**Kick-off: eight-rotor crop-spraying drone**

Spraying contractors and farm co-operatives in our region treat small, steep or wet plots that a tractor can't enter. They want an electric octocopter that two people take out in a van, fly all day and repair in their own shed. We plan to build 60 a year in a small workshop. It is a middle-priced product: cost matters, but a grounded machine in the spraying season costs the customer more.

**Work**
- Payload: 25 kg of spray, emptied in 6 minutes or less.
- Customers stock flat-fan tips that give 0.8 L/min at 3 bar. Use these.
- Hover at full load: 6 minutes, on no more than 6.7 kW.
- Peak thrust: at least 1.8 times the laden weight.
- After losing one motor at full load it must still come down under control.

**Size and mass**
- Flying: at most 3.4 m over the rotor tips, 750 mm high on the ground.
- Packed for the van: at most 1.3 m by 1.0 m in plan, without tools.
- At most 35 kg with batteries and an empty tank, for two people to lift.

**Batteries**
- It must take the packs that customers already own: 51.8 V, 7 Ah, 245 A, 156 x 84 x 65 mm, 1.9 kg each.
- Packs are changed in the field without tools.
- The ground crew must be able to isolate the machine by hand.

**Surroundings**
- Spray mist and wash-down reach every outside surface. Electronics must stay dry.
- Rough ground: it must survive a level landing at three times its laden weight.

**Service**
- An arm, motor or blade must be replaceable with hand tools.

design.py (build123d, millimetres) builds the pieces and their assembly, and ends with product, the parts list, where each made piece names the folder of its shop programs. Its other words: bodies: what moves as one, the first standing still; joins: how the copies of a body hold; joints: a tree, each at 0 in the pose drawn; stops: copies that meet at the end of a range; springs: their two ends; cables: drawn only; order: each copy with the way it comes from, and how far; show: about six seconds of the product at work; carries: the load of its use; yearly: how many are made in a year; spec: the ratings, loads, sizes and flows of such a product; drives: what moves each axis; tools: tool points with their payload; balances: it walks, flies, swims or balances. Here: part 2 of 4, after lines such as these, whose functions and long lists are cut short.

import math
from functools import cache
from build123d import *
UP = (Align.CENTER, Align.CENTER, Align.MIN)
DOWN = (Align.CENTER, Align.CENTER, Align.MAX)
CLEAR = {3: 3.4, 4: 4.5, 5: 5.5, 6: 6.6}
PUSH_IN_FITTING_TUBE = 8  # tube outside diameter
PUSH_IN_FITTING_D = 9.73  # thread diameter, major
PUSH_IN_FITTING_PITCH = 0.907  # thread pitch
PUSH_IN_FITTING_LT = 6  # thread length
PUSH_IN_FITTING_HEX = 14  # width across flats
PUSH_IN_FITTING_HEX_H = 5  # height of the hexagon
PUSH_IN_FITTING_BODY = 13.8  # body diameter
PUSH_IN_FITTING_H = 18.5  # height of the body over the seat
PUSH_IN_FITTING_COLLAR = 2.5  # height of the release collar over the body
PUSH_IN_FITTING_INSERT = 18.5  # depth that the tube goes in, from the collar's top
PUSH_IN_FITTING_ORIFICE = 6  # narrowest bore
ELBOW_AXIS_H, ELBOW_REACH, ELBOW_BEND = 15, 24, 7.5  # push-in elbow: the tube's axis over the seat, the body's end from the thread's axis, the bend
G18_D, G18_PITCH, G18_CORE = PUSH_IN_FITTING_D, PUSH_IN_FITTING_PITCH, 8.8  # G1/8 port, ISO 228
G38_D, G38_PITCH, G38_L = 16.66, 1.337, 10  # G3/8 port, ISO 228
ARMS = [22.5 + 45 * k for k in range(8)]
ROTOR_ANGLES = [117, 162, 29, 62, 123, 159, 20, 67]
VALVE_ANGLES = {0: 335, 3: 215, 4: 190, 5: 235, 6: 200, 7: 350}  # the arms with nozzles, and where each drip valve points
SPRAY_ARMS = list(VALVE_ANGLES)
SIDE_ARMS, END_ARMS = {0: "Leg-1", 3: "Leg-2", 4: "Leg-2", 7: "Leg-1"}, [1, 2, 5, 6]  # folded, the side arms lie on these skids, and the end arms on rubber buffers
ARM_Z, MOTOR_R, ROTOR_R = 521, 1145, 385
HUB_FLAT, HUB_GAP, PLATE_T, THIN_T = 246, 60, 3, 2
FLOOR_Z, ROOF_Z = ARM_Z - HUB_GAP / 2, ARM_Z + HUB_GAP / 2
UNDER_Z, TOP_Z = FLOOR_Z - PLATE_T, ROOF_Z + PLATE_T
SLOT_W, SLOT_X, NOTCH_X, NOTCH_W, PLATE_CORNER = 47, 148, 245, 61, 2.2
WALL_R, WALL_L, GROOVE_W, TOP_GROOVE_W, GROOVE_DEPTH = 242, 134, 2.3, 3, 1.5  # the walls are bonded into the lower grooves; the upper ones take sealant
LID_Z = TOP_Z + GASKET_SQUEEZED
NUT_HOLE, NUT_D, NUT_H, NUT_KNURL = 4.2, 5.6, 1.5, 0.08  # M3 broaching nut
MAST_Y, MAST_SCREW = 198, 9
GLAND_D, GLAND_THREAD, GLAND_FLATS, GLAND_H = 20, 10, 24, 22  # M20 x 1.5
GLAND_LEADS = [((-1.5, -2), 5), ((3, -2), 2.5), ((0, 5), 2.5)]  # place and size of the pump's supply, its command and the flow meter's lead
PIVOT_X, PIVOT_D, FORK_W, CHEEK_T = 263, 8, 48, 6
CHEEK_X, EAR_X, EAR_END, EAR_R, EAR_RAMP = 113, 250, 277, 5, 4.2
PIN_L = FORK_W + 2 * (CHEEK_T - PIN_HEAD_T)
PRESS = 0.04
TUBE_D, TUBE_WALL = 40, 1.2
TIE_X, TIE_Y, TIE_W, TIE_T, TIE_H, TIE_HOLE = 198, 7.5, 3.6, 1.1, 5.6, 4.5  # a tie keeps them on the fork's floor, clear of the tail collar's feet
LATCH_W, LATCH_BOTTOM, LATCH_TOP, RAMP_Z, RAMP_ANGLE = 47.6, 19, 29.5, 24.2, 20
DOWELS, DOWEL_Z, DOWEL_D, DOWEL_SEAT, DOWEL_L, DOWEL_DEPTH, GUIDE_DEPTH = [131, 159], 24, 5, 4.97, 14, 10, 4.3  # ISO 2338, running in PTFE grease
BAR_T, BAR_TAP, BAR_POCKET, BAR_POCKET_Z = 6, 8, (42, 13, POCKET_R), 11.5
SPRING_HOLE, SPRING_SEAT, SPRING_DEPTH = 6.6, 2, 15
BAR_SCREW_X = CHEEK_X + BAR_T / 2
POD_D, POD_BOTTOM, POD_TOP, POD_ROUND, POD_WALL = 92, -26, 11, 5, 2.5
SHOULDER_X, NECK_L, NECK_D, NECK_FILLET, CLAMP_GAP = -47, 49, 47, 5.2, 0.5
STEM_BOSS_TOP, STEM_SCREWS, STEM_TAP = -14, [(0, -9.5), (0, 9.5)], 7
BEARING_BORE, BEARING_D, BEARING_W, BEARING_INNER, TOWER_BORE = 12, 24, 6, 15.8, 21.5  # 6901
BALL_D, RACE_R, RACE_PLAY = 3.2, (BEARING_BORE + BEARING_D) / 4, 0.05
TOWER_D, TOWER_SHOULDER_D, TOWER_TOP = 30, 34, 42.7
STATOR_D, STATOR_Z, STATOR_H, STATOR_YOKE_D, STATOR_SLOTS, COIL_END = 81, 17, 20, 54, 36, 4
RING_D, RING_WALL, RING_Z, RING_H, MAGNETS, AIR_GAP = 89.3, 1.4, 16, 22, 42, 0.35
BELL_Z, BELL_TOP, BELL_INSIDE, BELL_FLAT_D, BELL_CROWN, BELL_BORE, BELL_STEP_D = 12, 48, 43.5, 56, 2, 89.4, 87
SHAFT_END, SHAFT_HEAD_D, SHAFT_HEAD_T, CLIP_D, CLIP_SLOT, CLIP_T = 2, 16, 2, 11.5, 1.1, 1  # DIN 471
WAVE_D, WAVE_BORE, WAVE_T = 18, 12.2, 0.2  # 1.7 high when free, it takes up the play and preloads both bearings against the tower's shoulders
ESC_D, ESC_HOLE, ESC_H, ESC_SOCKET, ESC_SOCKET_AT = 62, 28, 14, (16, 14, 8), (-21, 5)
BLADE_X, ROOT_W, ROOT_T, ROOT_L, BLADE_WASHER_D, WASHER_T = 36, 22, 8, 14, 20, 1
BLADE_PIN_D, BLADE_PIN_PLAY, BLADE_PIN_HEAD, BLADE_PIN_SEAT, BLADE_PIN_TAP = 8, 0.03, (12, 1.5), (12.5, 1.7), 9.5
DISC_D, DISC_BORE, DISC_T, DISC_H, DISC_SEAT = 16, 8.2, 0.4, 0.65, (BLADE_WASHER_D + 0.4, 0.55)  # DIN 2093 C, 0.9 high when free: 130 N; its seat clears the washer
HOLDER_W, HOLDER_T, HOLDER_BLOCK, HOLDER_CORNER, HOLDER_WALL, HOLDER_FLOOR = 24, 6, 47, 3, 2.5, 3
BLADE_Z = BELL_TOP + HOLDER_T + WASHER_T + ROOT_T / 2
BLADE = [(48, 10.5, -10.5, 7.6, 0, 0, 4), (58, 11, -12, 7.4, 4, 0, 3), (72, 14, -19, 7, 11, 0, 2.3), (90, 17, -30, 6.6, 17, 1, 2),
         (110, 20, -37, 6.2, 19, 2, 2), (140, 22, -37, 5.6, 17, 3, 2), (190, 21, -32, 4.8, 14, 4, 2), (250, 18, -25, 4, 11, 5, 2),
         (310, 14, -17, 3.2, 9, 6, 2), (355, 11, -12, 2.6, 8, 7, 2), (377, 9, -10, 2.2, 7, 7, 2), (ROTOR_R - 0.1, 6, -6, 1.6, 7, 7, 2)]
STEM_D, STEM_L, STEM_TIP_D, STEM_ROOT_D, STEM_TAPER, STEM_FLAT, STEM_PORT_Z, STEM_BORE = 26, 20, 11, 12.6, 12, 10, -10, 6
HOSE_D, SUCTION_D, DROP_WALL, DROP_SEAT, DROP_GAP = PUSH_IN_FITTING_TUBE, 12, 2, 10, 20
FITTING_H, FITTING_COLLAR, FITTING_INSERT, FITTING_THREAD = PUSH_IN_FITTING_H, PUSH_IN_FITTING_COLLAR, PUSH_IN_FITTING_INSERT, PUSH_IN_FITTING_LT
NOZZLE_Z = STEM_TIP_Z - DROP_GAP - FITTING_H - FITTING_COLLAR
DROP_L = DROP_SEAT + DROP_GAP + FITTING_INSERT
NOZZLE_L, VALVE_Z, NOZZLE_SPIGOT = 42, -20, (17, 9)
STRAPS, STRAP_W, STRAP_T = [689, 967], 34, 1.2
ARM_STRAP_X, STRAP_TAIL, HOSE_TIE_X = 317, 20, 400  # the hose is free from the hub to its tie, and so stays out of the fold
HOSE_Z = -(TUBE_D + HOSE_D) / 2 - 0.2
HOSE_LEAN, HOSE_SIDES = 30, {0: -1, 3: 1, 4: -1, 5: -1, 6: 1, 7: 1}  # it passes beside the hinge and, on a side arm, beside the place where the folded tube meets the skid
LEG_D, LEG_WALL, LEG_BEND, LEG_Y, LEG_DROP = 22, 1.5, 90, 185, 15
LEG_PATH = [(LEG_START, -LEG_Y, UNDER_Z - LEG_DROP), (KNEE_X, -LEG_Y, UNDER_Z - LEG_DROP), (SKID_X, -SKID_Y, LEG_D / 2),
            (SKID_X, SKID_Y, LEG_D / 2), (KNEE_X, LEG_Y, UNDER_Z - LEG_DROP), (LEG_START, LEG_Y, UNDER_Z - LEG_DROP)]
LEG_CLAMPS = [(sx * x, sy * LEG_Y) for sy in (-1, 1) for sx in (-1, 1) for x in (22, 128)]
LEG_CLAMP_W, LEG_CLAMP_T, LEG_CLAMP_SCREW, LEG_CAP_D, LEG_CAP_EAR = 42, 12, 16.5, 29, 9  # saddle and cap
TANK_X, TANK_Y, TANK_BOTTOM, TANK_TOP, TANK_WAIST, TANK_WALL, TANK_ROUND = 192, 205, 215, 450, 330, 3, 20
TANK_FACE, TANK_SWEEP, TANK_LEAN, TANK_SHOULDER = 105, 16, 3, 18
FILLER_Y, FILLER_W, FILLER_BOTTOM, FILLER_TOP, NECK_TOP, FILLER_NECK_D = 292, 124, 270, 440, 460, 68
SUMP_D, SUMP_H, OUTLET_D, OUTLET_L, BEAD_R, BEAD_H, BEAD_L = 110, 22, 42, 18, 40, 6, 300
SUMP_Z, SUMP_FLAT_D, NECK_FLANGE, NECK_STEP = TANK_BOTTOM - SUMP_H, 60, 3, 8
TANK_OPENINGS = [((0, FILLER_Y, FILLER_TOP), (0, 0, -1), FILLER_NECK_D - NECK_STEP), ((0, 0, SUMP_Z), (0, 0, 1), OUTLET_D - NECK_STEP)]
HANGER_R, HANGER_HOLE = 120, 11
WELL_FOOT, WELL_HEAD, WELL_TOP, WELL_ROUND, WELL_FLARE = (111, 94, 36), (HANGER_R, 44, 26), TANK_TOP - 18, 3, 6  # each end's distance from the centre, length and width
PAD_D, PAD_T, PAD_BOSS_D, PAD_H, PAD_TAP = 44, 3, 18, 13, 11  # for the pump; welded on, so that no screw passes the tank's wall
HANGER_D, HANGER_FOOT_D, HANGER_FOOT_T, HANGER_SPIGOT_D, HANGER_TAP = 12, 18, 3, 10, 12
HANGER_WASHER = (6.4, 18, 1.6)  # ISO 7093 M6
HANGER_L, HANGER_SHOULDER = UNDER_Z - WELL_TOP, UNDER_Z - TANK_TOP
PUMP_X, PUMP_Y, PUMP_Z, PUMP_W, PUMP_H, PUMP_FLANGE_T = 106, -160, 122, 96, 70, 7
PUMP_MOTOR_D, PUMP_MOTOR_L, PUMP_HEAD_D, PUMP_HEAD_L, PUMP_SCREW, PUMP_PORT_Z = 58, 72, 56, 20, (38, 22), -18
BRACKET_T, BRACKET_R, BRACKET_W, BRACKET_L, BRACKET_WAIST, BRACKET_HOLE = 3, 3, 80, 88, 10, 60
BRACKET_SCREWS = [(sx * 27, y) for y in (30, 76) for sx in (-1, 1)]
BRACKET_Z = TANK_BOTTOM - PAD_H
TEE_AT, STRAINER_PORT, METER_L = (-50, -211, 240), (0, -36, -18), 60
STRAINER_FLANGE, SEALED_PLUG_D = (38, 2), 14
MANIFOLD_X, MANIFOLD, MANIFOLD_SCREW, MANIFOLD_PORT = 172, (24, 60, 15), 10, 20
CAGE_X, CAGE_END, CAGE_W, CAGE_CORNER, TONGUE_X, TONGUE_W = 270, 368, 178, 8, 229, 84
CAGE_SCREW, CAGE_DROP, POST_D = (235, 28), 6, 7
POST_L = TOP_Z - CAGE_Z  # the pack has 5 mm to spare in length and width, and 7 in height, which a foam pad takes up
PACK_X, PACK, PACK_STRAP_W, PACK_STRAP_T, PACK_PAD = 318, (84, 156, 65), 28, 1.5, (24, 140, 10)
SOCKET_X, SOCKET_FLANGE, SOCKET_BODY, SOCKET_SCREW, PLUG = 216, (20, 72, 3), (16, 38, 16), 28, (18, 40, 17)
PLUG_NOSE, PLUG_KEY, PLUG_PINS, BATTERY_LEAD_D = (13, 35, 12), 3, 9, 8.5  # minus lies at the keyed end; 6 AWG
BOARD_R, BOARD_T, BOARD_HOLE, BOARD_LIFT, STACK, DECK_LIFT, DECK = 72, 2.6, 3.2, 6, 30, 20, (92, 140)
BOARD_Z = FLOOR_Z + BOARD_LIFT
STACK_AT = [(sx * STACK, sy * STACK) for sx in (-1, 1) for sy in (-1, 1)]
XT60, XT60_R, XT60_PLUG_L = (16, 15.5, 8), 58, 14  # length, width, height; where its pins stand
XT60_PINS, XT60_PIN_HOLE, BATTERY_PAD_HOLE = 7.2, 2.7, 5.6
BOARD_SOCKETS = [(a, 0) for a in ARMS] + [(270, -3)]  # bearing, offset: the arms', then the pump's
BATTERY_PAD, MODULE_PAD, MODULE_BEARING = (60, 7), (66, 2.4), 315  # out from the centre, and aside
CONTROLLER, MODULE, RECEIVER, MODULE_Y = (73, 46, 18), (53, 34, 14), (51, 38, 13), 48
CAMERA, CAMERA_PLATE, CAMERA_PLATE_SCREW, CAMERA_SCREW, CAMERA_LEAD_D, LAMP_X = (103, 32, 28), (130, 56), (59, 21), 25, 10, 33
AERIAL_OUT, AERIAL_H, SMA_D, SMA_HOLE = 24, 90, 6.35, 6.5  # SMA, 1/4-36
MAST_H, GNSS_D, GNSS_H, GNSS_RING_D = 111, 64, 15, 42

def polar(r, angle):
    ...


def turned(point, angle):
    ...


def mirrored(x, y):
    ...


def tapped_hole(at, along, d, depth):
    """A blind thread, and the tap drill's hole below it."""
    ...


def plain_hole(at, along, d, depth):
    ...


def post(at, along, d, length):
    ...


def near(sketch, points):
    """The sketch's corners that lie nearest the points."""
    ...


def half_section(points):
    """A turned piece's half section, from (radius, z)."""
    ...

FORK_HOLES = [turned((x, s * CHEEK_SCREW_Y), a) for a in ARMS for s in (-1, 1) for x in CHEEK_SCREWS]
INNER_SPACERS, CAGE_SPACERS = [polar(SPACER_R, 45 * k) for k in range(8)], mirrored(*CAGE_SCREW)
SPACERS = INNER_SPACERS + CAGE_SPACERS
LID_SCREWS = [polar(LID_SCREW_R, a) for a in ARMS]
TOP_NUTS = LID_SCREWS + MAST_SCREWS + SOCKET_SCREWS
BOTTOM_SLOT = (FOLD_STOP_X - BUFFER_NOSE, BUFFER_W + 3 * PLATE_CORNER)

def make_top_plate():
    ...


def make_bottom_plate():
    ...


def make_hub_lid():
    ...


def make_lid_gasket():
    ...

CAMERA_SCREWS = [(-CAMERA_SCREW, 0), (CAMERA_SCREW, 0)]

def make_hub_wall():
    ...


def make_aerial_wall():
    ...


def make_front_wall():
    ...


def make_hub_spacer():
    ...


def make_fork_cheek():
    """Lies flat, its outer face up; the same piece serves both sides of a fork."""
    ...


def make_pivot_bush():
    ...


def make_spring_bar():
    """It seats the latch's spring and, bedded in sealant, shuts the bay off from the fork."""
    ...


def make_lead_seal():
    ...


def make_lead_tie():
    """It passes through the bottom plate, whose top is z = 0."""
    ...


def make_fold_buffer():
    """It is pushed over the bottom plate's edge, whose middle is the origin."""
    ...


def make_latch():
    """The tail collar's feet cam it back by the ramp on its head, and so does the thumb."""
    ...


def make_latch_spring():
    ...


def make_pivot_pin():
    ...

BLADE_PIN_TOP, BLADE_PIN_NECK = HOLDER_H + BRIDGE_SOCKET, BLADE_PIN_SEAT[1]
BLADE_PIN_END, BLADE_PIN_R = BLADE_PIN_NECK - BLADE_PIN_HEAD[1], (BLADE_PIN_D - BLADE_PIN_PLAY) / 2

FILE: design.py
BLADE_PIN_PROFILE = [(BLADE_PIN_R - 0.4, BLADE_PIN_TOP), (BLADE_PIN_R, BLADE_PIN_TOP - 0.4), (BLADE_PIN_R, HOLDER_T), ((BLADE_PIN_D + PRESS) / 2, HOLDER_T - 0.4),
                     ((BLADE_PIN_D + PRESS) / 2, BLADE_PIN_NECK), (BLADE_PIN_HEAD[0] / 2, BLADE_PIN_NECK), (BLADE_PIN_HEAD[0] / 2, BLADE_PIN_END + 0.3), (BLADE_PIN_HEAD[0] / 2 - 0.3, BLADE_PIN_END)]


@cache
def make_blade_pin():
    """It is pressed into the holder from below; z = 0 is the holder's underside."""
    with BuildPart() as pin:
        revolve(half_section([(0, BLADE_PIN_TOP), *BLADE_PIN_PROFILE, (0, BLADE_PIN_END)]), Axis.Z)
        tapped_hole((0, 0, BLADE_PIN_TOP), (0, 0, -1), 5, BLADE_PIN_TAP)
    return pin.part


@cache
def make_blade_spring():
    with BuildPart() as spring:
        revolve(half_section([(DISC_D / 2, 0), (DISC_D / 2, DISC_T), (DISC_BORE / 2, DISC_H), (DISC_BORE / 2, DISC_H - DISC_T)]), Axis.Z)
    return spring.part


def blade_section(radius, lead, trail, thickness, pitch, rise, fullness):
    """A cambered aerofoil; toward the root it fills out to the shank's section."""
    aerofoil, points = min(1, (4 - fullness) / 2), []
    for k in range(16):
        c, s = polar(1, 22.5 * k)
        y = (lead + trail) / 2 + (lead - trail) / 2 * math.copysign(abs(c) ** (2 / fullness), c)
        z = thickness / 2 * math.copysign(abs(s) ** (2 / fullness), s) * (1 + 0.4 * aerofoil * c) + aerofoil * 0.035 * (lead - trail) * s * s
        y, z = turned((y, z), pitch)
        points.append((radius - BLADE_X, y, z + rise))
    return Face(Wire([Edge.make_spline([Vector(p) for p in points], periodic=True, parameters=list(range(17)))]))


@cache
def make_blade_ccw():
    """Its pivot is the origin."""
    with BuildPart() as blade:
        loft([blade_section(*station) for station in BLADE])
        with BuildSketch():
            Circle(ROOT_W / 2)
            Rectangle(ROOT_L, ROOT_W, align=(Align.MIN, Align.CENTER))
        extrude(amount=ROOT_T / 2, both=True)
        Cylinder((BLADE_PIN_D + BLADE_PIN_PLAY) / 2, 2 * ROOT_T, mode=Mode.SUBTRACT)  # the bore of its steel bush
    return blade.part


@cache
def make_blade_cw():
    return mirror(make_blade_ccw(), Plane.XZ)


@cache
def make_stator():
    coil = STATOR_D / 2 - STATOR_YOKE_D / 2 - 2.5
    with BuildPart() as stator:
        with BuildSketch(Plane.XY.offset(STATOR_Z)):
            Circle(STATOR_YOKE_D / 2)
            with PolarLocations(STATOR_D / 2 - 0.1, STATOR_SLOTS):
                Rectangle(STATOR_D / 4, 2.4, align=(Align.MAX, Align.CENTER))
                Rectangle(1, 5.4, align=(Align.MAX, Align.CENTER))
            Circle(TOWER_D / 2, mode=Mode.SUBTRACT)
        extrude(amount=STATOR_H)
        with Locations((0, 0, STATOR_Z + STATOR_H / 2)), PolarLocations(STATOR_YOKE_D / 2 + 0.8 + coil / 2, STATOR_SLOTS):
            Box(coil, 4.4, STATOR_H + 2 * COIL_END)
    return stator.part


@cache
def make_magnet_ring():
    with BuildPart() as ring:
        with BuildSketch(Plane.XY.offset(RING_Z)):
            Circle(RING_D / 2)
            Circle(RING_D / 2 - RING_WALL, mode=Mode.SUBTRACT)
            with PolarLocations(STATOR_D / 2 + AIR_GAP, MAGNETS):
                Rectangle(3, 5, align=(Align.MIN, Align.CENTER))
        extrude(amount=RING_H)
    return ring.part


def ring(bore, outside, height):
    with BuildPart() as piece:
        Cylinder(outside / 2, height, align=UP)
        Hole(bore / 2)
    return piece.part


@cache
def make_bearing_inner():
    with BuildPart() as inner:
        add(ring(BEARING_BORE, BEARING_INNER, BEARING_W))
        with Locations((0, 0, BEARING_W / 2)):
            Torus(RACE_R, BALL_D / 2 + RACE_PLAY, mode=Mode.SUBTRACT)  # the raceway
    return inner.part


@cache
def make_bearing_outer():
    """With its balls and seals."""
    with BuildPart() as outer:
        Cylinder(BEARING_D / 2, BEARING_W, align=UP)
        Hole(BEARING_INNER / 2 + RACE_PLAY)
        with Locations((0, 0, BEARING_W / 2)):
            Torus(RACE_R, BALL_D / 2)  # the row of balls, which carries preload and thrust
        for z in (0, BEARING_W):
            with Locations((0, 0, z)):
                Cylinder(BEARING_D / 2 - 1.9, 0.6, mode=Mode.SUBTRACT)
    return outer.part


@cache
def make_wave_washer():
    wave = (BELL_INSIDE - TOWER_TOP - WAVE_T) / 2
    rims = [Edge.make_spline([(*polar(d / 2, a), wave + polar(wave, 3 * a)[0]) for a in range(0, 360, 10)], periodic=True) for d in (WAVE_BORE, WAVE_D)]
    with BuildPart() as washer:
        extrude(Face.make_surface_from_curves(*rims), WAVE_T, dir=(0, 0, 1))
    return washer.part


@cache
def make_circlip():
    with BuildPart() as clip:
        with BuildSketch():
            with Locations((0, 0.4)):
                Circle(CLIP_D / 2 + 1.4)
            with Locations((-3.3, -6.4), (3.3, -6.4)):
                Circle(1.7)
            Circle(CLIP_D / 2, mode=Mode.SUBTRACT)
            Rectangle(3.3, CLIP_D, align=(Align.CENTER, Align.MAX), mode=Mode.SUBTRACT)
        extrude(amount=CLIP_T)
    return clip.part


@cache
def make_speed_controller():
    with BuildPart() as controller:
        add(ring(ESC_HOLE, ESC_D, ESC_H))
        with Locations((*ESC_SOCKET_AT, ESC_H)):
            Box(*ESC_SOCKET, align=UP)  # the motor's three-pole plug in its socket
    return controller.part


@cache
def make_blade_washer():
    return ring(BLADE_PIN_D + 0.2, BLADE_WASHER_D, WASHER_T)


# ---------------------------------------------------------------- landing gear and spray gear

@cache
def make_leg():
    with BuildPart() as leg:
        with BuildLine() as path:
            FilletPolyline(*LEG_PATH, radius=LEG_BEND)
        with BuildSketch(Plane(origin=LEG_PATH[0], z_dir=(1, 0, 0))):
            Circle(LEG_D / 2)
            Circle(LEG_D / 2 - LEG_WALL, mode=Mode.SUBTRACT)
        sweep(path=path.line)
    return leg.part


def leg_clamp_section():
    """About the leg's axis."""
    with BuildSketch() as section:
        with Locations((0, CLAMP_GAP)):
            Rectangle(LEG_CLAMP_W, LEG_DROP - CLAMP_GAP, align=(Align.CENTER, Align.MIN))
        Circle(LEG_D / 2, mode=Mode.SUBTRACT)
    return section.sketch


def leg_cap_section():
    with BuildSketch() as section:
        Circle(LEG_CAP_D / 2)
        Rectangle(LEG_CLAMP_W, 2 * LEG_CAP_EAR)
        with Locations((0, -CLAMP_GAP)):
            Rectangle(LEG_CLAMP_W, LEG_CAP_D, align=(Align.CENTER, Align.MIN), mode=Mode.SUBTRACT)
        fillet(near(section, [(s * LEG_D / 2, -LEG_CAP_EAR) for s in (-1, 1)]), PLATE_CORNER)
        Circle(LEG_D / 2, mode=Mode.SUBTRACT)
    return section.sketch


@cache
def make_leg_clamp():
    """Each thread takes a screw from the plate above, and one from the cap below."""
    with BuildPart() as clamp:
        extrude(leg_clamp_section(), LEG_CLAMP_T / 2, both=True)
        for s in (-1, 1):
            plain_hole((s * LEG_CLAMP_SCREW, 0, 0), (0, 1, 0), 4, LEG_DROP)
    return clamp.part


@cache
def make_leg_cap():
    with BuildPart() as cap:
        extrude(leg_cap_section(), LEG_CLAMP_T / 2, both=True)
        for s in (-1, 1):
            plain_hole((s * LEG_CLAMP_SCREW, 0, 0), (0, -1, 0), CLEAR[4], LEG_CAP_D)
    return cap.part


def facet(x, y, z, bearing, tilt):
    """A face of the tank through a point: which way it looks in plan, and how far upward."""
    return Vector(x, y, z), Vector(*polar(math.cos(math.radians(tilt)), bearing), math.sin(math.radians(tilt)))


def rounded_block(facets):
    """The body inside the facets, with all edges rounded."""
    with BuildPart() as block:
        Box(*[4 * TANK_TOP] * 3)
        for point, normal in facets:
            split(bisect_by=Plane(origin=point - normal * TANK_ROUND, z_dir=normal), keep=Keep.BOTTOM)
        offset(amount=TANK_ROUND, kind=Kind.ARC)
    return block.part


def tank_body():
    """The tank's outside without its beads."""
    facets = [facet(0, 0, TANK_TOP, 0, 90), facet(0, 0, TANK_BOTTOM, 0, -90)]
    for s in (-1, 1):
        facets += [facet(s * TANK_X, 0, TANK_WAIST, 90 - 90 * s, tilt) for tilt in (-TANK_LEAN, TANK_LEAN)]
        for tilt in (-TANK_LEAN, TANK_SHOULDER):
            facets.append(facet(0, s * TANK_Y, TANK_WAIST, 90 * s, tilt))
            facets += [facet(side * TANK_FACE, s * TANK_Y, TANK_WAIST, s * (90 - side * TANK_SWEEP), tilt) for side in (-1, 1)]
    filler = [facet(0, 0, FILLER_TOP, 0, 90), facet(0, TANK_Y, FILLER_BOTTOM, 90, -70), facet(0, TANK_Y / 2, 0, 270, 0)]
    for bearing in (0, 45, 90, 135, 180):
        x, y = polar(FILLER_W / 2, bearing)
        filler += [facet(x, FILLER_Y + y, TANK_WAIST, bearing, tilt) for tilt in (-TANK_LEAN, 2)]
    sump = [(0, SUMP_Z), (SUMP_FLAT_D / 2, SUMP_Z), (SUMP_D / 2, TANK_BOTTOM), (0, TANK_BOTTOM)]
    with BuildPart() as body:
        add(rounded_block(facets))
        add(rounded_block(filler))
        revolve(half_section(sump), Axis.Z)
    return body.part


def tank_beads(inset):
    """Round beads stiffen the roof, between the hangers."""
    with BuildPart() as bead:
        with BuildSketch():
            SlotCenterToCenter(BEAD_L, 2 * (BEAD_R - inset))
            split(bisect_by=Plane.XZ)
        revolve(axis=Axis.X)
    return [Pos(0, 0, TANK_TOP - BEAD_R + BEAD_H) * Rot(0, 0, angle) * bead.part for angle in (45, 135)]


def tank_wells(grow):
    """Each narrows from the floor to the seat of the hanger's washer, and goes on through the roof as a round hole."""
    (x, length, width), flare = WELL_FOOT, WELL_FLARE - grow
    foot = TANK_BOTTOM + WELL_FLARE
    with BuildPart() as well:
        for z, (at, *size) in ((foot, WELL_FOOT), (WELL_TOP + grow, WELL_HEAD)):
            with BuildSketch(Plane.XY.offset(z)):
                with Locations((at, 0)):
                    SlotOverall(*(side + 2 * grow for side in size))
        loft()
        fillet(well.edges().group_by(Axis.Z)[-1], WELL_ROUND + grow)
        with BuildSketch(Plane.YZ.offset(x - (length - width) / 2)) as mouth:  # the rounded mouth: straight sides, and a half turn at each end
            with Locations((0, foot)):
                Rectangle(width / 2 + WELL_FLARE, flare, align=(Align.MIN, Align.MAX))
            with Locations((width / 2 + WELL_FLARE, foot)):
                Circle(flare, mode=Mode.SUBTRACT)
        with BuildPart() as side:
            extrude(mouth.sketch, length - width)
            revolve(mouth.sketch, Axis((x - (length - width) / 2, 0, 0), (0, 0, 1)), 180)
        add([side.part, side.part.rotate(Axis((x, 0, 0), (0, 0, 1)), 180)])
        post((HANGER_R, 0, WELL_TOP), (0, 0, 1), HANGER_HOLE + 2 * grow, TANK_TOP - WELL_TOP)
    return [Rot(0, 0, 90 * k) * well.part for k in range(4)]


def tank_outside():
    with BuildPart() as outside:
        add(tank_body())
        for bead in tank_beads(0):
            add(bead)
        add(tank_wells(0), mode=Mode.SUBTRACT)
    return outside.part


@cache
def make_tank():
    with BuildPart() as room:
        add(tank_body())
        offset(amount=-TANK_WALL, kind=Kind.ARC)
        for bead in tank_beads(TANK_WALL):
            add(bead)
        add(tank_wells(TANK_WALL), mode=Mode.SUBTRACT)
    with BuildPart() as tank:
        add(tank_outside())
        add(room.part, mode=Mode.SUBTRACT)
        for hole in TANK_OPENINGS:
            plain_hole(*hole, 2 * TANK_WALL)
    return tank.part


def tank_neck(d, height):
    """A threaded neck that is spun into its hole; its flange lies on z = 0."""
    with BuildPart() as neck:
        Cylinder(d / 2, height, align=UP)
        Cylinder((d + NECK_STEP) / 2, NECK_FLANGE, align=UP)
        Cylinder((d - NECK_STEP) / 2, TANK_WALL, align=DOWN)
        Hole((d - NECK_STEP) / 2 - 2)
    return neck.part


@cache
def make_filler_neck():
    return tank_neck(FILLER_NECK_D, NECK_TOP - FILLER_TOP)


@cache
def make_outlet_neck():
    return tank_neck(OUTLET_D, OUTLET_L)


HANGER_PROFILE = [(HANGER_D / 2 - 0.4, 0), (HANGER_D / 2, -0.4), (HANGER_D / 2, HANGER_FOOT_T - HANGER_SHOULDER), (HANGER_FOOT_D / 2, HANGER_FOOT_T - HANGER_SHOULDER),
                  (HANGER_FOOT_D / 2, -HANGER_SHOULDER), (HANGER_SPIGOT_D / 2, -HANGER_SHOULDER), (HANGER_SPIGOT_D / 2, 0.8 - HANGER_L), (HANGER_SPIGOT_D / 2 - 0.8, -HANGER_L)]


@cache
def make_tank_hanger():
    """Its spigot passes through the tank's roof, so that the lower screw is drawn against metal."""
    with BuildPart() as hanger:
        revolve(half_section([(0, 0), *HANGER_PROFILE, (0, -HANGER_L)]), Axis.Z)
        tapped_hole((0, 0, 0), (0, 0, -1), 6, HANGER_TAP)
        tapped_hole((0, 0, -HANGER_L), (0, 0, 1), 6, HANGER_TAP)
    return hanger.part


@cache
def make_hanger_washer():
    return ring(*HANGER_WASHER)


@cache
def make_tank_pad():
    with BuildPart() as pad:
        Cylinder(PAD_D / 2, PAD_T, align=UP)
        Cylinder(PAD_BOSS_D / 2, PAD_H, align=UP)
        plain_hole((0, 0, PAD_H), (0, 0, -1), 6, PAD_TAP)
    return pad.part


def screw_cap(thread, depth, wall, ribs):
    """A ribbed cap, open upward, whose seat is z = 0."""
    with BuildPart() as cap:
        with Locations((0, 0, -wall)):
            Cylinder(thread / 2 + wall, depth + wall, align=UP)
            with PolarLocations(thread / 2 + wall, ribs):
                Box(3, 4, depth + wall, align=UP)
        Cylinder(thread / 2, depth, align=UP, mode=Mode.SUBTRACT)
    return cap.part


@cache
def make_filler_cap():
    with BuildPart() as cap:
        add(screw_cap(FILLER_NECK_D, 14, 3, 16))
        post((0, 0, -3), (0, 0, -1), 18, 3)  # the breather
        Hole(1)
    return cap.part


@cache
def make_strainer():
    """Its union nut holds it, so that it comes out without turning."""
    with BuildPart() as strainer:
        post((0, 0, 0), (0, 0, -1), *STRAINER_FLANGE)
        post((0, 0, 0), (0, 0, 1), 26, 34)  # the mesh basket
        post((0, 0, 0), (0, 0, -1), 24, 30)
        post(STRAINER_PORT, (0, 1, 0), 22, -STRAINER_PORT[1])
        plain_hole((0, 0, 34), (0, 0, -1), SUCTION_D, 34 + 23)
        plain_hole(STRAINER_PORT, (0, 1, 0), SUCTION_D - 1, -STRAINER_PORT[1])
        plain_hole(STRAINER_PORT, (0, 1, 0), G38_D, G38_L + 2)
    return strainer.part


@cache
def make_strainer_nut():
    with BuildPart() as nut:
        add(screw_cap(OUTLET_D, 14, 3, 12))
        Hole(12.5)
    return nut.part


METER_SOCKET = (-14, 0, 24)


@cache
def make_flow_meter():
    with BuildPart() as meter:
        post((0, -METER_L / 2, 0), (0, 1, 0), 19, METER_L)
        with Locations((-6, 0, 2)):
            Cylinder(17, 28)
        post(METER_SOCKET, (0, 0, -1), SEALED_PLUG_D, 10)
        post((0, METER_L / 2, 0), (0, 1, 0), G38_D, G38_L)
        plain_hole((0, -METER_L / 2, 0), (0, 1, 0), SUCTION_D + 0.2, METER_L + G38_L)
    return meter.part


def bracket_face():
    """The pump bracket's upright leg, about the pump's axis."""
    top, w = BRACKET_Z - PUMP_Z - BRACKET_T - BRACKET_R, PUMP_W / 2
    side = [(w, -PUMP_H / 2), (w, PUMP_H / 2), (BRACKET_W / 2 - BRACKET_WAIST / 2, PUMP_H / 2 + BRACKET_WAIST), (BRACKET_W / 2, PUMP_H / 2 + 2 * BRACKET_WAIST), (BRACKET_W / 2, top)]
    with BuildSketch() as face:
        Polygon(*side, *[(-x, y) for x, y in side[::-1]], align=None)
        fillet([v for v in face.vertices() if v.Y < top - 1], 3)
        Circle(BRACKET_HOLE / 2, mode=Mode.SUBTRACT)
        with Locations(mirrored(*PUMP_SCREW)):
            Circle(CLEAR[4] / 2, mode=Mode.SUBTRACT)
    return face.sketch


def bracket_foot():
    with BuildSketch() as foot:
        with Locations((0, BRACKET_T + BRACKET_R)):
            Rectangle(BRACKET_W, BRACKET_L - BRACKET_T - BRACKET_R, align=(Align.CENTER, Align.MIN))
        fillet(foot.vertices().group_by(Axis.Y)[-1], 6)
        with Locations(BRACKET_SCREWS):
            Circle(CLEAR[6] / 2, mode=Mode.SUBTRACT)
    return foot.sketch


@cache
def make_pump_bracket():
    """Its origin is on the pump's axis, on the front face."""
    top, outer = BRACKET_Z - PUMP_Z, BRACKET_T + BRACKET_R
    with BuildPart() as bracket:
        extrude(Plane.XZ * bracket_face(), BRACKET_T, dir=(0, 1, 0))
        extrude(Pos(0, 0, top) * bracket_foot(), BRACKET_T, dir=(0, 0, -1))
        with BuildSketch(Plane.YZ):
            with Locations((outer, top - outer)):
                Circle(outer)
                Circle(BRACKET_R, mode=Mode.SUBTRACT)
                Rectangle(outer, outer, align=(Align.MAX, Align.MIN), mode=Mode.INTERSECT)
        extrude(amount=BRACKET_W / 2, both=True)
    return bracket.part


PUMP_FRONT = -PUMP_FLANGE_T - PUMP_HEAD_L
PUMP_INLET = (0, -PUMP_FLANGE_T - PUMP_HEAD_L / 2, PUMP_HEAD_D / 2 + 6)
PUMP_SOCKET = (-15, PUMP_MOTOR_L + 10, 10)  # the sealed plug of its supply and command


@cache
def make_pump_body():
    with BuildPart() as pump:
        with BuildSketch(Plane.XZ) as flange:
            Rectangle(PUMP_W, PUMP_H)
            chamfer(flange.vertices().group_by(Axis.Y)[-1], 6)
            fillet(flange.vertices(), 3)
            with Locations(mirrored(*PUMP_SCREW)):
                Circle(CLEAR[4] / 2, mode=Mode.SUBTRACT)
        extrude(amount=PUMP_FLANGE_T)
        post((0, 0, 0), (0, -1, 0), PUMP_HEAD_D, -PUMP_FRONT)
        fillet(pump.edges().group_by(Axis.Y)[0], 2)
        post((0, 0, 0), (0, 1, 0), PUMP_MOTOR_D, PUMP_MOTOR_L)
        post(PUMP_SOCKET, (0, -1, 0), SEALED_PLUG_D, 12)
        post(PUMP_INLET, (0, 0, -1), 15, 12)
        plain_hole(PUMP_INLET, (0, 0, -1), SUCTION_D + 0.2, 16)
        plain_hole((0, PUMP_FRONT, PUMP_PORT_Z), (0, 1, 0), G18_D, 9)
        revolve(pump_rotor_section(0.05, 0.4), Axis.Y, mode=Mode.SUBTRACT)
    return pump.part


def pump_rotor_section(play, gap):
    """Shaft, magnet core and the eccentric's swept room."""
    shaft, end = 4 + play, PUMP_MOTOR_L + play
    with BuildSketch() as section:
        Polygon((0, -14 - gap), (11 + gap, -14 - gap), (11 + gap, -4 + gap), (shaft, -4 + gap), (shaft, 12 - play), (15 + gap, 12 - play),
                (15 + gap, 52 + play), (shaft, 52 + play), (shaft, end), (0, end), align=None)
    return section.sketch


@cache
def make_pump_rotor():
    with BuildPart() as rotor:
        revolve(pump_rotor_section(0, 0), Axis.Y)
        with BuildSketch(Plane.XZ.offset(4)):
            Circle(12)
            with Locations((2, 0)):
                Circle(8.5, mode=Mode.SUBTRACT)
        extrude(amount=10, mode=Mode.SUBTRACT)
    return rotor.part


def make_push_in_fitting_body():
    up, down = (Align.CENTER, Align.CENTER, Align.MIN), (Align.CENTER, Align.CENTER, Align.MAX)
    with BuildPart() as body:
        Cylinder(PUSH_IN_FITTING_BODY / 2, PUSH_IN_FITTING_H, align=up)
        chamfer(body.faces().sort_by(Axis.Z)[-1].edges(), 0.6)
        with BuildSketch():
            RegularPolygon(PUSH_IN_FITTING_HEX / 2, 6, major_radius=False)
        extrude(amount=PUSH_IN_FITTING_HEX_H)
        Cylinder(PUSH_IN_FITTING_D / 2, PUSH_IN_FITTING_LT, align=down)
        chamfer(body.faces().sort_by(Axis.Z)[0].edges(), PUSH_IN_FITTING_PITCH * 0.6)
        Cylinder(PUSH_IN_FITTING_ORIFICE / 2, 2 * PUSH_IN_FITTING_H + 2 * PUSH_IN_FITTING_LT, mode=Mode.SUBTRACT)
        with Locations((0, 0, PUSH_IN_FITTING_H)):
            Cylinder(PUSH_IN_FITTING_TUBE / 2 + 0.1, PUSH_IN_FITTING_INSERT - PUSH_IN_FITTING_COLLAR, align=down, mode=Mode.SUBTRACT)  # the tube stops here
            Cylinder(PUSH_IN_FITTING_TUBE / 2 + 1, 6, align=down, mode=Mode.SUBTRACT)  # room for the collar's sleeve
    return body.part


def make_push_in_fitting_collar():
    up = (Align.CENTER, Align.CENTER, Align.MIN)
    with BuildPart() as collar:
        with Locations((0, 0, PUSH_IN_FITTING_H - 4.5)):
            Cylinder(PUSH_IN_FITTING_TUBE / 2 + 0.95, 4.5 + PUSH_IN_FITTING_COLLAR, align=up)
        with Locations((0, 0, PUSH_IN_FITTING_H + 1.1)):
            Cylinder(PUSH_IN_FITTING_TUBE / 2 + 2, PUSH_IN_FITTING_COLLAR - 1.1, align=up)
        chamfer(collar.faces().sort_by(Axis.Z)[-1].edges(), 0.3)
        with Locations((0, 0, PUSH_IN_FITTING_H)):
            Cylinder(PUSH_IN_FITTING_TUBE / 2 + 0.1, 20, mode=Mode.SUBTRACT)
    return collar.part


@cache
def make_elbow_body():
    """It has the straight fitting's thread, hexagon and collar; the tube goes in from +x."""
    mouth = (ELBOW_REACH, 0, ELBOW_AXIS_H)
    with BuildPart() as body:
        with BuildLine() as bend:
            FilletPolyline((0, 0, 0), (0, 0, ELBOW_AXIS_H), mouth, radius=ELBOW_BEND)
        with BuildSketch():
            Circle(PUSH_IN_FITTING_BODY / 2)
            Circle(PUSH_IN_FITTING_ORIFICE / 2, mode=Mode.SUBTRACT)
        sweep(path=bend.line)
        chamfer(body.faces().sort_by(Axis.X)[-1].outer_wire().edges(), 0.6)
        with BuildSketch():
            RegularPolygon(PUSH_IN_FITTING_HEX / 2, 6, major_radius=False)
        extrude(amount=PUSH_IN_FITTING_HEX_H)
        Cylinder(G18_D / 2, FITTING_THREAD, align=DOWN)
        chamfer(body.faces().sort_by(Axis.Z)[0].edges(), G18_PITCH * 0.6)
        plain_hole((0, 0, -FITTING_THREAD), (0, 0, 1), PUSH_IN_FITTING_ORIFICE, FITTING_THREAD + PUSH_IN_FITTING_HEX_H)
        plain_hole(mouth, (-1, 0, 0), HOSE_D + 0.2, FITTING_INSERT - FITTING_COLLAR)  # the tube stops here
        plain_hole(mouth, (-1, 0, 0), HOSE_D + 2, 6)  # room for the collar's sleeve
    return body.part


@cache
def make_drop_fitting():
    """The push-in fitting for rigid tube: its grab ring bites the drop tube."""
    with BuildPart() as body:
        add(make_push_in_fitting_body())
        with Locations((0, 0, FITTING_H / 3)):
            add(ring(HOSE_D - 2 * PRESS, HOSE_D + 1, FITTING_H / 3))
    return body.part


TEE_ARM = 16
TEE_WAYS = [(1, 0, 0), (-1, 0, 0), (0, 0, 1)]


@cache
def make_hose_tee():
    with BuildPart() as tee:
        for way in TEE_WAYS:
            post((0, 0, 0), way, 14, TEE_ARM)
        for way in TEE_WAYS:
            plain_hole((0, 0, 0), way, HOSE_D + 0.2, TEE_ARM)
    return tee.part


@cache
def make_manifold():
    """One inlet on -x, three outlets on +x."""
    length, width, height = MANIFOLD
    with BuildPart() as block:
        with BuildSketch():
            RectangleRounded(length, width, 3)
        extrude(amount=-height)
        for y in (-MANIFOLD_PORT, 0, MANIFOLD_PORT):
            plain_hole((length / 2, y, -height / 2), (-1, 0, 0), HOSE_D + 0.2, length - 4 if y else length)
        plain_hole((-7, -MANIFOLD_PORT, -height / 2), (0, 1, 0), 5, 2 * MANIFOLD_PORT)
        with Locations((0, MANIFOLD_SCREW), (0, -MANIFOLD_SCREW)):
            Hole(CLEAR[3] / 2)
    return block.part


STEM_END = -STEM_L - STEM_TAPER
STEM_BODY = [(STEM_TIP_D / 2, STEM_END), (STEM_TIP_D / 2, STEM_END + STEM_TAPER / 2), (STEM_ROOT_D / 2, -STEM_L), (STEM_D / 2, -STEM_L), (STEM_D / 2, 0)]
STEM_BORE_DEPTH = -STEM_END + STEM_PORT_Z + 3


@cache
def make_nozzle_stem():
    with BuildPart() as stem:
        revolve(half_section([(0, STEM_END), *STEM_BODY, (0, 0)]), Axis.Z)
        with Locations(STEM_SCREWS):
            Hole(CLEAR[3] / 2)
        with Locations((-STEM_FLAT, 0, 0)):
            Box(STEM_D, STEM_D, -2 * STEM_END, align=(Align.MAX, Align.CENTER, Align.CENTER), mode=Mode.SUBTRACT)
        plain_hole((0, 0, STEM_END), (0, 0, 1), STEM_BORE, STEM_BORE_DEPTH)
        plain_hole((0, 0, STEM_END), (0, 0, 1), HOSE_D + 0.1, DROP_SEAT)
        plain_hole((-STEM_FLAT, 0, STEM_PORT_Z), (1, 0, 0), G18_D, FITTING_THREAD + 2)
        plain_hole((-STEM_FLAT, 0, STEM_PORT_Z), (1, 0, 0), G18_CORE, FITTING_THREAD + 5)
    return stem.part


@cache
def make_drop_tube():
    return ring(HOSE_D - 2 * DROP_WALL, HOSE_D, DROP_L)


@cache
def make_nozzle_body():
    """With its strainer and diaphragm drip valve, which points along +x."""
    with BuildPart() as nozzle:
        with BuildSketch():
            RegularPolygon(10, 6, major_radius=False)
        extrude(amount=-7)
        Cylinder(12.5, 2.5, align=DOWN)  # the flange under the fitting
        Cylinder(9, NOZZLE_L, align=DOWN)
        Cylinder(NOZZLE_SPIGOT[0] / 2, NOZZLE_L + NOZZLE_SPIGOT[1], align=DOWN)
        post((0, 0, VALVE_Z), (1, 0, 0), 17, 14)
        post((14, 0, VALVE_Z), (1, 0, 0), 29, 14)
        post((28, 0, VALVE_Z), (1, 0, 0), 16, 14)
        with Locations(Plane(origin=(21, 0, VALVE_Z), z_dir=(1, 0, 0))), PolarLocations(14.5, 6):
            Box(3, 4, 14)
        Hole(3)
        plain_hole((0, 0, 0), (0, 0, -1), G18_D, FITTING_THREAD + 1)
    return nozzle.part


@cache
def make_nozzle_cap():
    with BuildPart() as cap:
        revolve(half_section([(0.6, -29), (4, -29), (7, -22), (11, -20), (12.5, -10), (12.5, 0), (NOZZLE_SPIGOT[0] / 2, 0),
                              (NOZZLE_SPIGOT[0] / 2, -NOZZLE_SPIGOT[1]), (3, -NOZZLE_SPIGOT[1]), (3, -24), (0.6, -26)]), Axis.Z)
        with Locations((0, 0, -10)), PolarLocations(13, 2, 90):
            Box(5, 4, 18)  # finger wings
    return cap.part


def hose_band(width, thickness):
    """A band round the tube and the hose under it."""
    with BuildPart() as band:
        for grow, mode in ((thickness, Mode.ADD), (0, Mode.SUBTRACT)):
            big, small = TUBE_D / 2 + grow, HOSE_D / 2 + 0.2 + grow
            lean = math.degrees(math.asin((big - small) / -HOSE_Z))
            (x, y), (u, v) = polar(big, -lean), polar(small, -lean)
            with BuildSketch(Plane.YZ):
                with BuildLine():
                    ThreePointArc((x, y), (0, big), (-x, y))
                    Line((-x, y), (-u, HOSE_Z + v))
                    ThreePointArc((-u, HOSE_Z + v), (0, HOSE_Z - small), (u, HOSE_Z + v))
                    Line((u, HOSE_Z + v), (x, y))
                make_face()
            extrude(amount=width / 2, both=True, mode=mode)
    return band.part

@cache
def make_hose_strap():
    return hose_band(STRAP_W, STRAP_T)


@cache
def make_hose_tie():
    return hose_band(TIE_W, TIE_T)


@cache
def make_arm_strap():
    """It is wound on the tube, with its tail hanging; unwound, it ties the folded arm to the leg."""
    with BuildPart() as strap:
        with BuildSketch(Plane.YZ):
            Circle(TUBE_D / 2 + STRAP_T)
            Rectangle(STRAP_T, TUBE_D / 2 + STRAP_TAIL, align=(Align.CENTER, Align.MAX))
            Circle(TUBE_D / 2, mode=Mode.SUBTRACT)
        extrude(amount=STRAP_W / 2, both=True)
    return strap.part


# ---------------------------------------------------------------- electrics

@cache
def make_power_board():
    with BuildPart() as board:
        with BuildSketch():
            RegularPolygon(BOARD_R, 8, major_radius=False)
            with Locations(STACK_AT):
                Circle(BOARD_HOLE / 2, mode=Mode.SUBTRACT)
            with Locations(mirrored(*BATTERY_PAD)):
                Circle(BATTERY_PAD_HOLE / 2, mode=Mode.SUBTRACT)
            with Locations([turned((XT60_R, aside + s * XT60_PINS / 2), bearing) for bearing, aside in BOARD_SOCKETS for s in (-1, 1)]):
                Circle(XT60_PIN_HOLE / 2, mode=Mode.SUBTRACT)
        extrude(amount=BOARD_T)
    return board.part


def case(size, corner):
    with BuildPart() as box:
        with BuildSketch():
            RectangleRounded(*size[:2], corner)
        extrude(amount=size[2])
        chamfer(box.edges().group_by(Axis.Z)[-1], corner / 3)
    return box.part


def ported_case(size, sides, top=()):
    """A module with sockets sunk in its sides and its top."""
    with BuildPart() as module:
        add(case(size, 3))
        with Locations([(x, y, size[2] / 2) for x, y in sides] + [(x, y, size[2]) for x, y in top]):
            Box(7, 7, 4, mode=Mode.SUBTRACT)
    return module.part


FC_PORTS = [(s * CONTROLLER[0] / 2, y) for s in (-1, 1) for y in (-15, -5, 5, 15)]  # the motors
METER_PORT, PUMP_PORT, GNSS_PORTS, CAMERA_PORT = (-26, -10), (-13, -10), [(11, -10), (-11, 10)], (20, 0)
SUPPLY_PORT = (-20, 0)  # 12 V, on the power module and on the receiver
LINK_PORT, FC_LINK_PORTS = (0, 0), [(0, -10), (0, 10)]  # from the power module and from the receiver to the flight controller


@cache
def make_flight_controller():
    return ported_case(CONTROLLER, FC_PORTS, [METER_PORT, PUMP_PORT, *GNSS_PORTS, *FC_LINK_PORTS])


@cache
def make_power_module():
    return ported_case(MODULE, [(MODULE[0] / 2, 0)], [SUPPLY_PORT, LINK_PORT])


@cache
def make_receiver():
    return ported_case(RECEIVER, [(RECEIVER[0] / 2, 0), (-RECEIVER[0] / 2, 0)], [CAMERA_PORT, SUPPLY_PORT, LINK_PORT])


@cache
def make_board_socket():
    length, width, height = XT60
    with BuildPart() as socket:
        Box(length, width, height, align=(Align.MIN, Align.CENTER, Align.MIN))
        with Locations((length, 0, height / 2)):
            Box(length, width - 2, height - 2, mode=Mode.SUBTRACT)
    return socket.part


@cache
def make_board_plug():
    length, width, height = XT60
    with BuildPart() as plug:
        Box(XT60_PLUG_L / 2, width, height, align=(Align.MIN, Align.CENTER, Align.CENTER))
        with BuildSketch(Plane.YZ) as nose:
            Rectangle(width - 2 + PRESS, height - 2 + PRESS)
            chamfer(nose.vertices().group_by(Axis.X)[0], 1.5)  # the key
        extrude(amount=-length / 2)
    return plug.part


def keyed_nose(grow):
    with BuildSketch() as nose:
        Rectangle(PLUG_NOSE[0] + grow, PLUG_NOSE[1] + grow)
        chamfer(nose.vertices().group_by(Axis.Y)[0], PLUG_KEY)
    return nose.sketch


@cache
def make_battery_socket():
    with BuildPart() as socket:
        with BuildSketch():
            SlotOverall(SOCKET_FLANGE[1], SOCKET_FLANGE[0], rotation=90)
            with Locations((0, SOCKET_SCREW), (0, -SOCKET_SCREW)):
                Circle(CLEAR[3] / 2, mode=Mode.SUBTRACT)
        extrude(amount=SOCKET_FLANGE[2])
        with BuildSketch():
            RectangleRounded(*SOCKET_BODY[:2], 2)
        extrude(amount=-SOCKET_BODY[2])
        extrude(Pos(0, 0, SOCKET_FLANGE[2]) * keyed_nose(0), -PLUG_NOSE[2], mode=Mode.SUBTRACT)
    return socket.part


@cache
def make_battery_plug():
    with BuildPart() as plug:
        add(case(PLUG, 3))
        extrude(keyed_nose(PRESS), -PLUG_NOSE[2])
    return plug.part


@cache
def make_battery():
    with BuildPart() as pack:
        Box(*PACK, align=UP)
        fillet(pack.edges().filter_by(Axis.Y), 4)
    return pack.part


@cache
def make_battery_pad():
    with BuildPart() as pad:
        Box(*PACK_PAD, align=DOWN)
    return pad.part


@cache
def make_battery_strap():
    """It draws both frames against the pack and its pad."""
    with BuildPart() as strap:
        with BuildSketch(Plane.YZ):
            for grow, mode in ((PLATE_T + PACK_STRAP_T, Mode.ADD), (PLATE_T, Mode.SUBTRACT)):
                RectangleRounded(CAGE_W + 2 * grow, POST_L + 2 * grow, grow, mode=mode)
        extrude(amount=PACK_STRAP_W / 2, both=True)
    return strap.part


@cache
def make_camera():
    """It looks along +z."""
    width, height, depth = CAMERA
    with BuildPart() as camera:
        with BuildSketch():
            SlotOverall(width, height)
        extrude(amount=depth)
        fillet(camera.edges().group_by(Axis.Z)[-1], 1.5)
        with BuildSketch(Plane.XY.offset(depth)):
            SlotOverall(width - 9, height - 9)
            with Locations((-LAMP_X, 0), (0, 0), (LAMP_X, 0)):
                Circle(9, mode=Mode.SUBTRACT)
            with Locations((-LAMP_X, 0), (LAMP_X, 0)):
                Circle(6)  # the lamps
        extrude(amount=-2, mode=Mode.SUBTRACT)
        plain_hole((0, 0, depth), (0, 0, -1), 12, 4)
        for x, y in CAMERA_SCREWS:
            plain_hole((x, y, 0), (0, 0, 1), 3, 8)
    return camera.part


@cache
def make_camera_glass():
    with BuildPart() as glass:
        with BuildSketch():
            SlotOverall(CAMERA[0] - 9, CAMERA[1] - 9)
            with Locations((-LAMP_X, 0), (0, 0), (LAMP_X, 0)):
                Circle(9, mode=Mode.SUBTRACT)
        extrude(amount=1.5)
    return glass.part


@cache
def make_camera_lens():
    with BuildPart() as lens:
        Cylinder(6, 8, align=UP)
        fillet(lens.edges().group_by(Axis.Z)[-1], 3)
    return lens.part


@cache
def make_aerial():
    """Its bulkhead stud points along -x."""
    with BuildPart() as aerial:
        post((0, 0, 0), (-1, 0, 0), SMA_D, 8)
        post((0, 0, 0), (1, 0, 0), 10, AERIAL_OUT)
        with Locations((AERIAL_OUT, 0, -7)):
            Cone(5.5, 4, AERIAL_H + 7, align=UP)
        fillet(aerial.edges().group_by(Axis.Z)[-1], 2)
    return aerial.part


@cache
def make_aerial_nut():
    with BuildPart() as nut:
        add(hexagon(8, 2))
        Hole(SMA_D / 2)
    return nut.part


@cache
def make_mast():
    with BuildPart() as mast:
        with BuildSketch():
            for angle in (45, 135):
                SlotCenterToCenter(2 * math.hypot(MAST_SCREW, MAST_SCREW), 9, rotation=angle)
            with Locations(mirrored(MAST_SCREW, MAST_SCREW)):
                Circle(CLEAR[3] / 2, mode=Mode.SUBTRACT)
        extrude(amount=3)
        revolve(half_section([(0, 0), (7, 0), (7, 16), (5, 18), (5, 30), (2.5, 33), (2.5, MAST_H - 14), (4, MAST_H - 12),
                              (4, MAST_H - 4), (14, MAST_H - 2), (14, MAST_H), (0, MAST_H)]), Axis.Z)
    return mast.part


@cache
def make_gnss_antenna():
    with BuildPart() as puck:
        Cylinder(GNSS_D / 2, GNSS_H, align=UP)
        fillet(puck.edges().group_by(Axis.Z)[-1], GNSS_H / 2)
        chamfer(puck.edges().group_by(Axis.Z)[0], GNSS_H / 4)
        with BuildSketch(Plane.XY.offset(GNSS_H)):  # the seam of its cover
            Circle(GNSS_RING_D / 2 + 0.5)
            Circle(GNSS_RING_D / 2 - 0.5, mode=Mode.SUBTRACT)
        extrude(amount=-0.6, mode=Mode.SUBTRACT)
    return puck.part


def hexagon(flats, height):
    with BuildPart() as prism:
        with BuildSketch():
            RegularPolygon(flats / 2, 6, major_radius=False)
        extrude(amount=height)
    return prism.part


@cache
def make_gland():
    with BuildPart() as gland:
        Cylinder(GLAND_FLATS / 2 - 0.5, GLAND_H, align=UP)
        fillet(gland.edges().group_by(Axis.Z)[-1], 4)
        add(hexagon(GLAND_FLATS, 5))
        Cylinder(GLAND_D / 2, GLAND_THREAD, align=DOWN)
        for (x, y), d in GLAND_LEADS:
            plain_hole((x, -y, -GLAND_THREAD), (0, 0, 1), d + 0.2, GLAND_THREAD + GLAND_H)
    return gland.part


@cache
def make_gland_nut():
    with BuildPart() as nut:
        add(hexagon(GLAND_FLATS, 5))
        Hole(GLAND_D / 2)
    return nut.part


# ---------------------------------------------------------------- fasteners

BUTTON = {3: (5.7, 1.65, 2), 4: (7.6, 2.2, 2.5), 5: (9.5, 2.75, 3), 6: (10.5, 3.3, 4)}  # ISO 7380: head, height, key
SOCKET_HEAD = {3: (5.5, 3, 2.5), 4: (7, 4, 3), 6: (10, 6, 5)}  # ISO 4762
LOCK_NUT = {3: (5.5, 4), 4: (7, 5)}  # ISO 10511: across flats, height


@cache
def make_screw(standard, d, length):
    head, height, key = (BUTTON if standard == "ISO7380" else SOCKET_HEAD)[d]
    crown = [(head / 2, 0.2 * height), (0.42 * head, 0.6 * height), (0.66 * key, height)] if standard == "ISO7380" else [(head / 2, 0.9 * height), (0.45 * head, height)]
    with BuildPart() as screw:
        revolve(half_section([(0, -length), (0.38 * d, -length), (d / 2, 0.12 * d - length), (d / 2, 0), (head / 2, 0), *crown, (0, height)]), Axis.Z)
        with BuildSketch(Plane.XY.offset(height)):
            RegularPolygon(key / 2, 6, major_radius=False)
        extrude(amount=-0.55 * height, mode=Mode.SUBTRACT)
    return screw.part


@cache
def make_lock_nut(d):
    flats, height = LOCK_NUT[d]
    with BuildPart() as nut:
        with BuildSketch():
            RegularPolygon(flats / 2, 6, major_radius=False)
        extrude(amount=0.62 * height)
        Cylinder(0.47 * flats, height, align=UP)
        Hole(d / 2)
    return nut.part


@cache
def make_plate_nut():
    with BuildPart() as nut:
        Cylinder(NUT_D / 2, NUT_H, align=UP)
        Cylinder((NUT_HOLE + NUT_KNURL) / 2, NUT_H, align=DOWN)
        Hole(3 / 2)
    return nut.part


@cache
def make_dowel(d, length):
    with BuildPart() as dowel:
        Cylinder(d / 2, length, align=UP)
        chamfer(dowel.edges().filter_by(GeomType.CIRCLE), d / 10)
    return dowel.part


@cache
def make_board_spacer():
    return ring(BOARD_HOLE, 6, BOARD_LIFT)


@cache
def make_cage_spacer():
    return ring(BOARD_HOLE, 6, CAGE_DROP)


@cache
def make_deck_standoff():
    return ring(3, 6, DECK_LIFT)


# The clamp and pinch screws are drawn to 1.2 N m. Every screw without a lock nut is set with medium thread locker, which no join lists
SCREWS = {  # name: standard, thread, length, finish
    "Top fork screw": ("ISO7380", 3, 8, "stainless steel"), "Bottom fork screw": ("ISO7380", 3, 8, "stainless steel"),
    "Top spacer screw": ("ISO7380", 3, 12, "stainless steel"), "Bottom spacer screw": ("ISO7380", 3, 12, "stainless steel"),
    "Lid screw": ("ISO7380", 3, 8, "stainless steel"), "Bar screw": ("ISO7380", 3, 12, "stainless steel"),
    "Pivot screw": ("ISO7380", 5, 10, "blackened steel"), "Pinch screw": ("ISO4762", 4, 20, "stainless steel"),
    "Clamp screw": ("ISO4762", 4, 16, "stainless steel"), "Base screw": ("ISO4762", 3, 30, "stainless steel"),
    "Holder screw": ("ISO4762", 3, 8, "stainless steel"), "Blade bolt": ("ISO7380", 5, 10, "blackened steel"),
    "Leg screw": ("ISO4762", 4, 10, "stainless steel"), "Leg pinch screw": ("ISO4762", 4, 16, "stainless steel"),
    "Hanger screw": ("ISO7380", 6, 12, "stainless steel"), "Tank screw": ("ISO4762", 6, 12, "stainless steel"),
    "Cage screw": ("ISO7380", 3, 20, "stainless steel"), "Bracket screw": ("ISO7380", 6, 12, "stainless steel"),
    "Pump screw": ("ISO4762", 4, 16, "stainless steel"), "Manifold screw": ("ISO7380", 3, 25, "stainless steel"),
    "Post screw": ("ISO7380", 3, 10, "stainless steel"), "Board screw": ("ISO7380", 3, 16, "stainless steel"),
    "Deck screw": ("ISO7380", 3, 8, "stainless steel"), "Mast screw": ("ISO7380", 3, 8, "blackened steel"),
    "Socket screw": ("ISO7380", 3, 8, "blackened steel"), "Camera plate screw": ("ISO7380", 3, 6, "stainless steel"),
    "Camera screw": ("ISO7380", 3, 8, "stainless steel"), "Stem screw": ("ISO4762", 3, 25, "blackened steel"),
}


def screw(name):
    return make_screw(*SCREWS[name][:3])


# ---------------------------------------------------------------- places

FLIP, TO_X, FROM_X, TO_Y, FROM_Y = Rot(180, 0, 0), Rot(0, 90, 0), Rot(0, -90, 0), Rot(-90, 0, 0), Rot(90, 0, 0)  # where a piece's +z points
arms = [Rot(0, 0, a) * Pos(0, 0, ARM_Z) for a in ARMS]
motors = [arm * Pos(MOTOR_R, 0, 0) for arm in arms]
rotors = [motor * Rot(0, 0, spin - a) for motor, spin, a in zip(motors, ROTOR_ANGLES, ARMS)]
blades = [[rotor * Rot(0, 0, half) * Pos(BLADE_X, 0, BLADE_Z) for half in (0, 180)] for rotor in rotors]
pivots = [arm * Pos(PIVOT_X, 0, 0) * Rot(180 * (k % 2), 0, 0) for k, arm in enumerate(arms)]  # each pin draws out away from the camera and the cages
nozzles = [motors[k] * Pos(0, 0, NOZZLE_Z) * Rot(0, 0, VALVE_ANGLES[k] - ARMS[k]) for k in SPRAY_ARMS]
inlets = [motors[k] * Pos(-STEM_FLAT, 0, POD_BOTTOM + STEM_PORT_Z) * FROM_X for k in SPRAY_ARMS]
leg_clamps = [Pos(x, y, UNDER_Z - LEG_DROP) * Rot(0, 0, 90) * FROM_Y for x, y in LEG_CLAMPS]
hose_runs = [arms[k] * Rot(HOSE_SIDES[k] * HOSE_LEAN if k in SIDE_ARMS else 0, 0, 0) for k in SPRAY_ARMS]
sides = [Rot(0, 0, 0), Rot(0, 0, 180)]
pump = Pos(PUMP_X, PUMP_Y, PUMP_Z)
outlet = pump * Pos(0, PUMP_FRONT, PUMP_PORT_Z) * FROM_Y * Rot(0, 0, 90)  # the elbow points up, so that its hose stays behind the folded arm
sockets = [Rot(0, 0, a) * Pos(XT60_R, aside, BOARD_Z + BOARD_T) for a, aside in BOARD_SOCKETS]
PLAIN_WALLS, AERIAL_WALLS = [0, 90, 180, 225, 315], [45, 135]


def wall(bearing):
    return Rot(0, 0, bearing + 90) * Pos(0, THIN_T / 2 - WALL_R, ARM_Z) * FROM_Y


def above(places, z):
    return [Pos(x, y, z) for x, y in places]


def below(places, z):
    return [Pos(x, y, z) * FLIP for x, y in places]


front = wall(270)
camera = front * Pos(0, 0, 2 * THIN_T)
aerials = [Rot(0, 0, a) * Pos(WALL_R + THIN_T / 2, 0, ARM_Z) for a in AERIAL_WALLS]
plate_nuts = below(TOP_NUTS, ROOF_Z) + [front * at for at in below(mirrored(*CAMERA_PLATE_SCREW), 0)]

if __name__ == "__main__":
    assembly = Compound(children=[
        Pos(0, 0, UNDER_Z) * make_bottom_plate(),  # Bottom plate-1
        Pos(0, 0, ROOF_Z) * make_top_plate(),  # Top plate-1
        Pos(0, 0, TOP_Z) * make_lid_gasket(),  # Lid gasket-1
        Pos(0, 0, LID_Z) * make_hub_lid(),  # Hub lid-1
        *[wall(a) * make_hub_wall() for a in PLAIN_WALLS],  # Hub wall
        *[wall(a) * make_aerial_wall() for a in AERIAL_WALLS],  # Aerial wall
        front * make_front_wall(),  # Front wall-1
        *[at * make_hub_spacer() for at in above(SPACERS, FLOOR_Z)],  # Hub spacer
        *[at * screw("Top fork screw") for at in above(FORK_HOLES, TOP_Z)],  # Top fork screw
        *[at * screw("Bottom fork screw") for at in below(FORK_HOLES, UNDER_Z)],  # Bottom fork screw
        *[at * screw("Top spacer screw") for at in above(INNER_SPACERS, TOP_Z) + above(CAGE_SPACERS, TOP_Z + PLATE_T)],  # Top spacer screw
        *[at * screw("Bottom spacer screw") for at in below(INNER_SPACERS, UNDER_Z)],  # Bottom spacer screw
        *[at * make_plate_nut() for at in plate_nuts],  # Plate nut
        *[at * screw("Lid screw") for at in above(LID_SCREWS, LID_Z + THIN_T)],  # Lid screw

        *[arm * way * Pos(0, 0, FORK_W / 2) * make_fork_cheek() for arm in arms for way in (FROM_Y, TO_Y)],  # Fork cheek
        *[arm * make_spring_bar() for arm in arms],  # Spring bar
        *[arm * Pos(BAR_SCREW_X, 0, 0) * way * Pos(0, 0, FORK_W / 2 + CHEEK_T) * screw("Bar screw") for arm in arms for way in (FROM_Y, TO_Y)],  # Bar screw
        *[arm * make_latch() for arm in arms],  # Latch
        *[arm * Pos(x, 0, DOWEL_Z) * way * Pos(0, 0, LATCH_W / 2 - DOWEL_DEPTH) * make_dowel(DOWEL_D, DOWEL_L) for arm in arms for way in (FROM_Y, TO_Y) for x in DOWELS],  # Latch dowel
        *[arm * Pos(CHEEK_X + BAR_T - SPRING_SEAT, 0, DOWEL_Z) * TO_X * make_latch_spring() for arm in arms],  # Latch spring
        *[at * Pos(0, PIN_L / 2, 0) * TO_Y * make_pivot_pin() for at in pivots],  # Pivot pin
        *[at * Pos(0, -PIN_L / 2, 0) * FROM_Y * screw("Pivot screw") for at in pivots],  # Pivot screw
        *[arm * Pos(PIVOT_X, 0, 0) * way * Pos(0, 0, FORK_W / 2) * make_pivot_bush() for arm in arms for way in (FROM_Y, TO_Y)],  # Pivot bush
        *[arm * make_lead_seal() for arm in arms],  # Lead seal
        *[arm * Pos(TIE_X, 0, -HUB_GAP / 2) * make_lead_tie() for arm in arms],  # Lead tie
        *[arms[k] * Pos(BOTTOM_SLOT[0], 0, -(HUB_GAP + PLATE_T) / 2) * make_fold_buffer() for k in END_ARMS],  # Fold buffer
